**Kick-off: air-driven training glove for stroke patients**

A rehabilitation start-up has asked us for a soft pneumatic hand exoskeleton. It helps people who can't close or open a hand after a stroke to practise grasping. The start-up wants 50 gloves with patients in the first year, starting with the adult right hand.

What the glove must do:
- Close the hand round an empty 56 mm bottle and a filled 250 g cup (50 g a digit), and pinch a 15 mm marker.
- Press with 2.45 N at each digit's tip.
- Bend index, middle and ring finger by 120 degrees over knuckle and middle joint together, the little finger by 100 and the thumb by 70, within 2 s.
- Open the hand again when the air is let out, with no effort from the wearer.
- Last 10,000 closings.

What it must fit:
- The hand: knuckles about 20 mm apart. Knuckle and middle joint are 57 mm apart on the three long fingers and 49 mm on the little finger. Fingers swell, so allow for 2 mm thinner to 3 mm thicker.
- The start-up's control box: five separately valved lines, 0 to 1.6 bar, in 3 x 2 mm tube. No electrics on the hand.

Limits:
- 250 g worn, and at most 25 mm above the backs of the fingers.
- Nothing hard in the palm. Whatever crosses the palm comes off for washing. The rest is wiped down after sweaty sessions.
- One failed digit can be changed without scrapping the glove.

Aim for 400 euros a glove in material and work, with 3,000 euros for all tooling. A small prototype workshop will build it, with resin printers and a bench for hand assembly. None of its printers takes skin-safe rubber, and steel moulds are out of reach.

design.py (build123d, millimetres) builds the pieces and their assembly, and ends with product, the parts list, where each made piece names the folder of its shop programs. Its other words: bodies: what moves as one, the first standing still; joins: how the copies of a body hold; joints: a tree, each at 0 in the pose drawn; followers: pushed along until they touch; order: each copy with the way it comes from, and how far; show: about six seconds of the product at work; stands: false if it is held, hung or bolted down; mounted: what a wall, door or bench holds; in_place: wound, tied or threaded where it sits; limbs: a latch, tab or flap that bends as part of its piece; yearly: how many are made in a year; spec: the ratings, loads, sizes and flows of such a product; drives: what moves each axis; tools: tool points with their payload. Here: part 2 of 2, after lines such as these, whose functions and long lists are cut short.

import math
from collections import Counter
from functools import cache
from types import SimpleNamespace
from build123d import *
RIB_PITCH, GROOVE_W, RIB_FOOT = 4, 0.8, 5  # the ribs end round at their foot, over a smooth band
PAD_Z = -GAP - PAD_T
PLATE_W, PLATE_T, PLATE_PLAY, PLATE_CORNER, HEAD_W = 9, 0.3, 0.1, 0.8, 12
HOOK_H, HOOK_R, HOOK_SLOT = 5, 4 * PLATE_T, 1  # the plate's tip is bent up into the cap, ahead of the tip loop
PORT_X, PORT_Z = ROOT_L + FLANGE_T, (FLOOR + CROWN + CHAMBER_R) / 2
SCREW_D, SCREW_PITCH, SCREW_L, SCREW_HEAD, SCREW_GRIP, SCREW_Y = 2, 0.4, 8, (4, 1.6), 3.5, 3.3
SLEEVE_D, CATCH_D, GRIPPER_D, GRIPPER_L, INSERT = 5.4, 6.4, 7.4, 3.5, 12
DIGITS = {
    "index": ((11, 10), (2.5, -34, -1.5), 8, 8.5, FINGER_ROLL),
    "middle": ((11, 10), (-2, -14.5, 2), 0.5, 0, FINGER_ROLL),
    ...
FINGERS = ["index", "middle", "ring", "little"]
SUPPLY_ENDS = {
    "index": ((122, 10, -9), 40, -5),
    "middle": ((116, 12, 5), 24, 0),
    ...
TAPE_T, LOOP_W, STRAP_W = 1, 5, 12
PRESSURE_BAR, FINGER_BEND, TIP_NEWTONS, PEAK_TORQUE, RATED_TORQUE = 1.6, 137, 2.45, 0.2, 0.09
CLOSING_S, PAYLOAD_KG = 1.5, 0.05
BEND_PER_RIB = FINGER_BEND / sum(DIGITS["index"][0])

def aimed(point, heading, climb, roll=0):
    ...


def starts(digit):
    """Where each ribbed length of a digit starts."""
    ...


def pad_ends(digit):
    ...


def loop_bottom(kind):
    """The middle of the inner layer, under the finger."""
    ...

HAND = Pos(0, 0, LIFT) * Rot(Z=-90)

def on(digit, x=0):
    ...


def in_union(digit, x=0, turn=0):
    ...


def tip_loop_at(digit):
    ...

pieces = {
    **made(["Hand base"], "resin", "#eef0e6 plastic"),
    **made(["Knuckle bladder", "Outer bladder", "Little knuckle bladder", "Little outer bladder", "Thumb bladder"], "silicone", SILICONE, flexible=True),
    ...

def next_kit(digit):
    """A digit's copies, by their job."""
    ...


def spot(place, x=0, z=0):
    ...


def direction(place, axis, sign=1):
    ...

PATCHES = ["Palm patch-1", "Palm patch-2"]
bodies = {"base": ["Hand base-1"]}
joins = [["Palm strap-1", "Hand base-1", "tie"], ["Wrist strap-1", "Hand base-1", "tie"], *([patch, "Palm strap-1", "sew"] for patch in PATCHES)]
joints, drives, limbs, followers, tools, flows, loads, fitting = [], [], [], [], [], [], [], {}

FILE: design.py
for digit, (counts, *_) in DIGITS.items():
    kit, frame = next_kit(digit), on(digit)

    # What moves as one, and what holds it together
    bodies["base"] += [kit.seizing, kit.threads[0]]
    if digit in FINGERS:
        middle, tip = f"{digit} middle block", f"{digit} tip"
        bodies[middle] = [kit.plate, kit.knuckle, kit.pad, kit.middle_loop, *kit.threads[1:3]]
        bodies[tip] = [kit.outer, kit.tip_loop, kit.grip, kit.threads[3]]
        segments = [(f"{digit} MCP", "base", middle, kit.plug, kit.knuckle), (f"{digit} PIP", middle, tip, kit.knuckle, kit.outer)]
        joins += [[kit.middle_loop, kit.outer, "press"], [kit.tip_loop, kit.outer, "press"]]
    else:
        bodies["thumb tip"] = [kit.plate, kit.knuckle, kit.pad, kit.tip_loop, kit.grip, kit.threads[1]]
        segments = [("thumb", "base", "thumb tip", kit.plug, kit.knuckle)]
        joins += [[kit.tip_loop, kit.knuckle, "press"]]
    joins += [[kit.seizing, kit.knuckle, "tie"], [kit.tube, kit.plug, "press"], [kit.grip, kit.tip_loop, "sew"]]
    # The union's collets grip the tubes, and let go when their collars are pushed
    joins += [[held, kit.union, "press"] for held in (kit.tube, kit.supply, kit.gripper, kit.far_gripper)]

    for (name, fixed, moving, inlet, bladder_copy), start, count, halves in zip(segments, starts(digit), counts, (kit.threads[:2], kit.threads[2:])):
        x, bend, at_root = start - count * RIB_PITCH / 2, round(count * BEND_PER_RIB), fixed == "base"
        pivot = spot(frame, x, -PLATE_T / 2)
        joints.append({"name": name, "type": "hinge", "on": fixed, "moves": moving, "at": pivot, "axis": direction(frame, "y", -1), "range": [0, bend], "flexes": bladder_copy})
        drives.append({"joint": name, "by": [inlet, bladder_copy], "rated": RATED_TORQUE, "peak": PEAK_TORQUE, "speed": math.ceil(bend / CLOSING_S)})
        # All bonds are of medical silicone adhesive, on primer where they meet metal. It also fills the recess flush under the plate before winding,
        # and beds the pad after winding, so that no turn of thread touches steel or can run loose
        joins += [[held, bladder_copy, "glue"] for held in (inlet, kit.plate, kit.pad)] + [[thread, bladder_copy, "tie"] for thread in halves]
        for strip, copy, leader in (("plate", kit.plate, kit.plug if at_root else kit.outer), ("pad", kit.pad, halves[0 if at_root else 1])):
            leaf = f"{digit} {strip} {'root' if at_root else 'tip'}"
            limbs.append({"name": leaf, "of": copy, "box": [[x if at_root else pad_ends(digit)[0] - 1, -HEAD_W, PAD_Z - 1], [PORT_X if at_root else x, HEAD_W, HOOK_H + 1]],
                          "at": pivot, "axis": direction(frame, "y", 1 if at_root else -1), "range": [0, bend]})
            followers.append({"joint": leaf, "between": [leaf, leader], "toward": -1})

    finger_pulp = loop_bottom({"little": "little tip", "thumb": "thumb"}.get(digit, "tip"))
    tools.append({"on": kit.tip_loop, "at": spot(tip_loop_at(digit), 0, finger_pulp), "payload_kg": PAYLOAD_KG})
    loads.append({"on": kit.tip_loop, "newtons": TIP_NEWTONS, "way": direction(frame, "z"), "at": spot(tip_loop_at(digit))})
    chamber_end = starts(digit)[-1] - (counts[-1] - 1) * RIB_PITCH
    # The chamber is a dead end, filled and vented by the same line; "out" lies at its far end
    flows.append({"of": "air", "bar": PRESSURE_BAR, "in": spot(HAND * aimed(*SUPPLY_ENDS[digit]), 1), "out": spot(frame, chamber_end, PORT_Z), "bore": 1.5})

    # The actuator is bonded aside, spun by its plug, seized and wound while its underside is still open, closed with the pad, and slid wet into its pocket.
    # PTFE strips keep the loops' slots clear while the adhesive cures. With its union and two screws off, an actuator comes out alone.
    # The black tube is fed on out of the pocket's mouth, pushed onto the barb there, and drawn back with the actuator
    from_tip, from_root, from_skin, from_arm = direction(frame, "x", -1), direction(frame, "x"), direction(frame, "z", -1), direction(in_union(digit), "x")
    steps = [{"put": [kit.knuckle]}]
    if digit in FINGERS:
        steps += [{"put": [kit.outer], "from": from_tip, "travel": 20}]
    steps += [{"put": [kit.plug], "from": from_root, "travel": 20},
              {"put": [kit.plate], "from": from_skin, "travel": 10},
              {"put": [kit.seizing, *kit.threads], "in_place": "wound"},
              {"put": [kit.pad], "from": from_skin, "travel": 10},
              {"put": [kit.tip_loop, kit.middle_loop][: len(counts)], "in_place": "threaded"},
              {"put": [kit.grip], "from": from_skin, "travel": 10}]
    fitting[digit] = [{"group": f"{digit} actuator", "steps": steps},
                      {"put": [kit.tube], "in_place": "threaded"},
                      {"put": [f"@{digit} actuator"], "from": from_tip, "travel": 30},
                      {"put": kit.screws, "from": from_skin, "travel": 2 * SCREW_L},
                      {"put": [kit.union, kit.seal, kit.far_seal, kit.gripper, kit.far_gripper, kit.collar, kit.far_collar], "from": from_arm, "travel": INSERT + 2},
                      {"put": [kit.supply], "from": from_arm, "travel": INSERT + 2}]


def pose(**shares):
    return {joint["name"]: round(joint["range"][1] * shares.get(joint["name"].split()[0], 0)) for joint in joints}


# Supply: five air lines of 0 to 160 kPa, one for each digit: supply tube, union, black tube, inlet plug, knuckle bladder, outer bladder.
# Pump, valves, pressure sensors, board and stop button are in a control box of its own, which is left out; its stop button vents all five lines.
# The glove carries no wire, brake or encoder: shut-in air holds a grip, and the spring plates open the hand when it is vented.
product = {
    "name": "Soft pneumatic hand exoskeleton",
    "yearly": 50,
    "pieces": pieces, "bodies": bodies, "joins": joins, "joints": joints, "drives": drives, "tools": tools, "limbs": limbs, "followers": followers,
    "order": [{"put": ["Hand base-1"]}, {"put": ["Wrist strap-1"], "in_place": "threaded"}, *(step for digit in ("thumb", *FINGERS) for step in fitting[digit]),
              {"group": "palm strap", "steps": [{"put": ["Palm strap-1"]}, {"put": PATCHES, "from": [0, 1, 0], "travel": 2 * STRAP_W}]}, {"put": ["@palm strap"], "in_place": "threaded"}],
    "show": [
        {"move": pose(index=0.2, middle=0.45, ring=0.52, little=0.72, thumb=0.1), "seconds": 1.1},
        {"move": pose(), "seconds": 1.1},
        {"move": pose(index=0.54, thumb=0.15), "seconds": 0.9},
        {"move": pose(middle=1, ring=1, little=1, thumb=1), "seconds": CLOSING_S},
        {"move": pose(), "seconds": CLOSING_S},
    ],
    "stands": False, "mounted": ["Hand base-1"],  # strapped to the wearer's hand, not bolted down
    "spec": {"grams": 216, "flows": flows, "loads": loads},
}
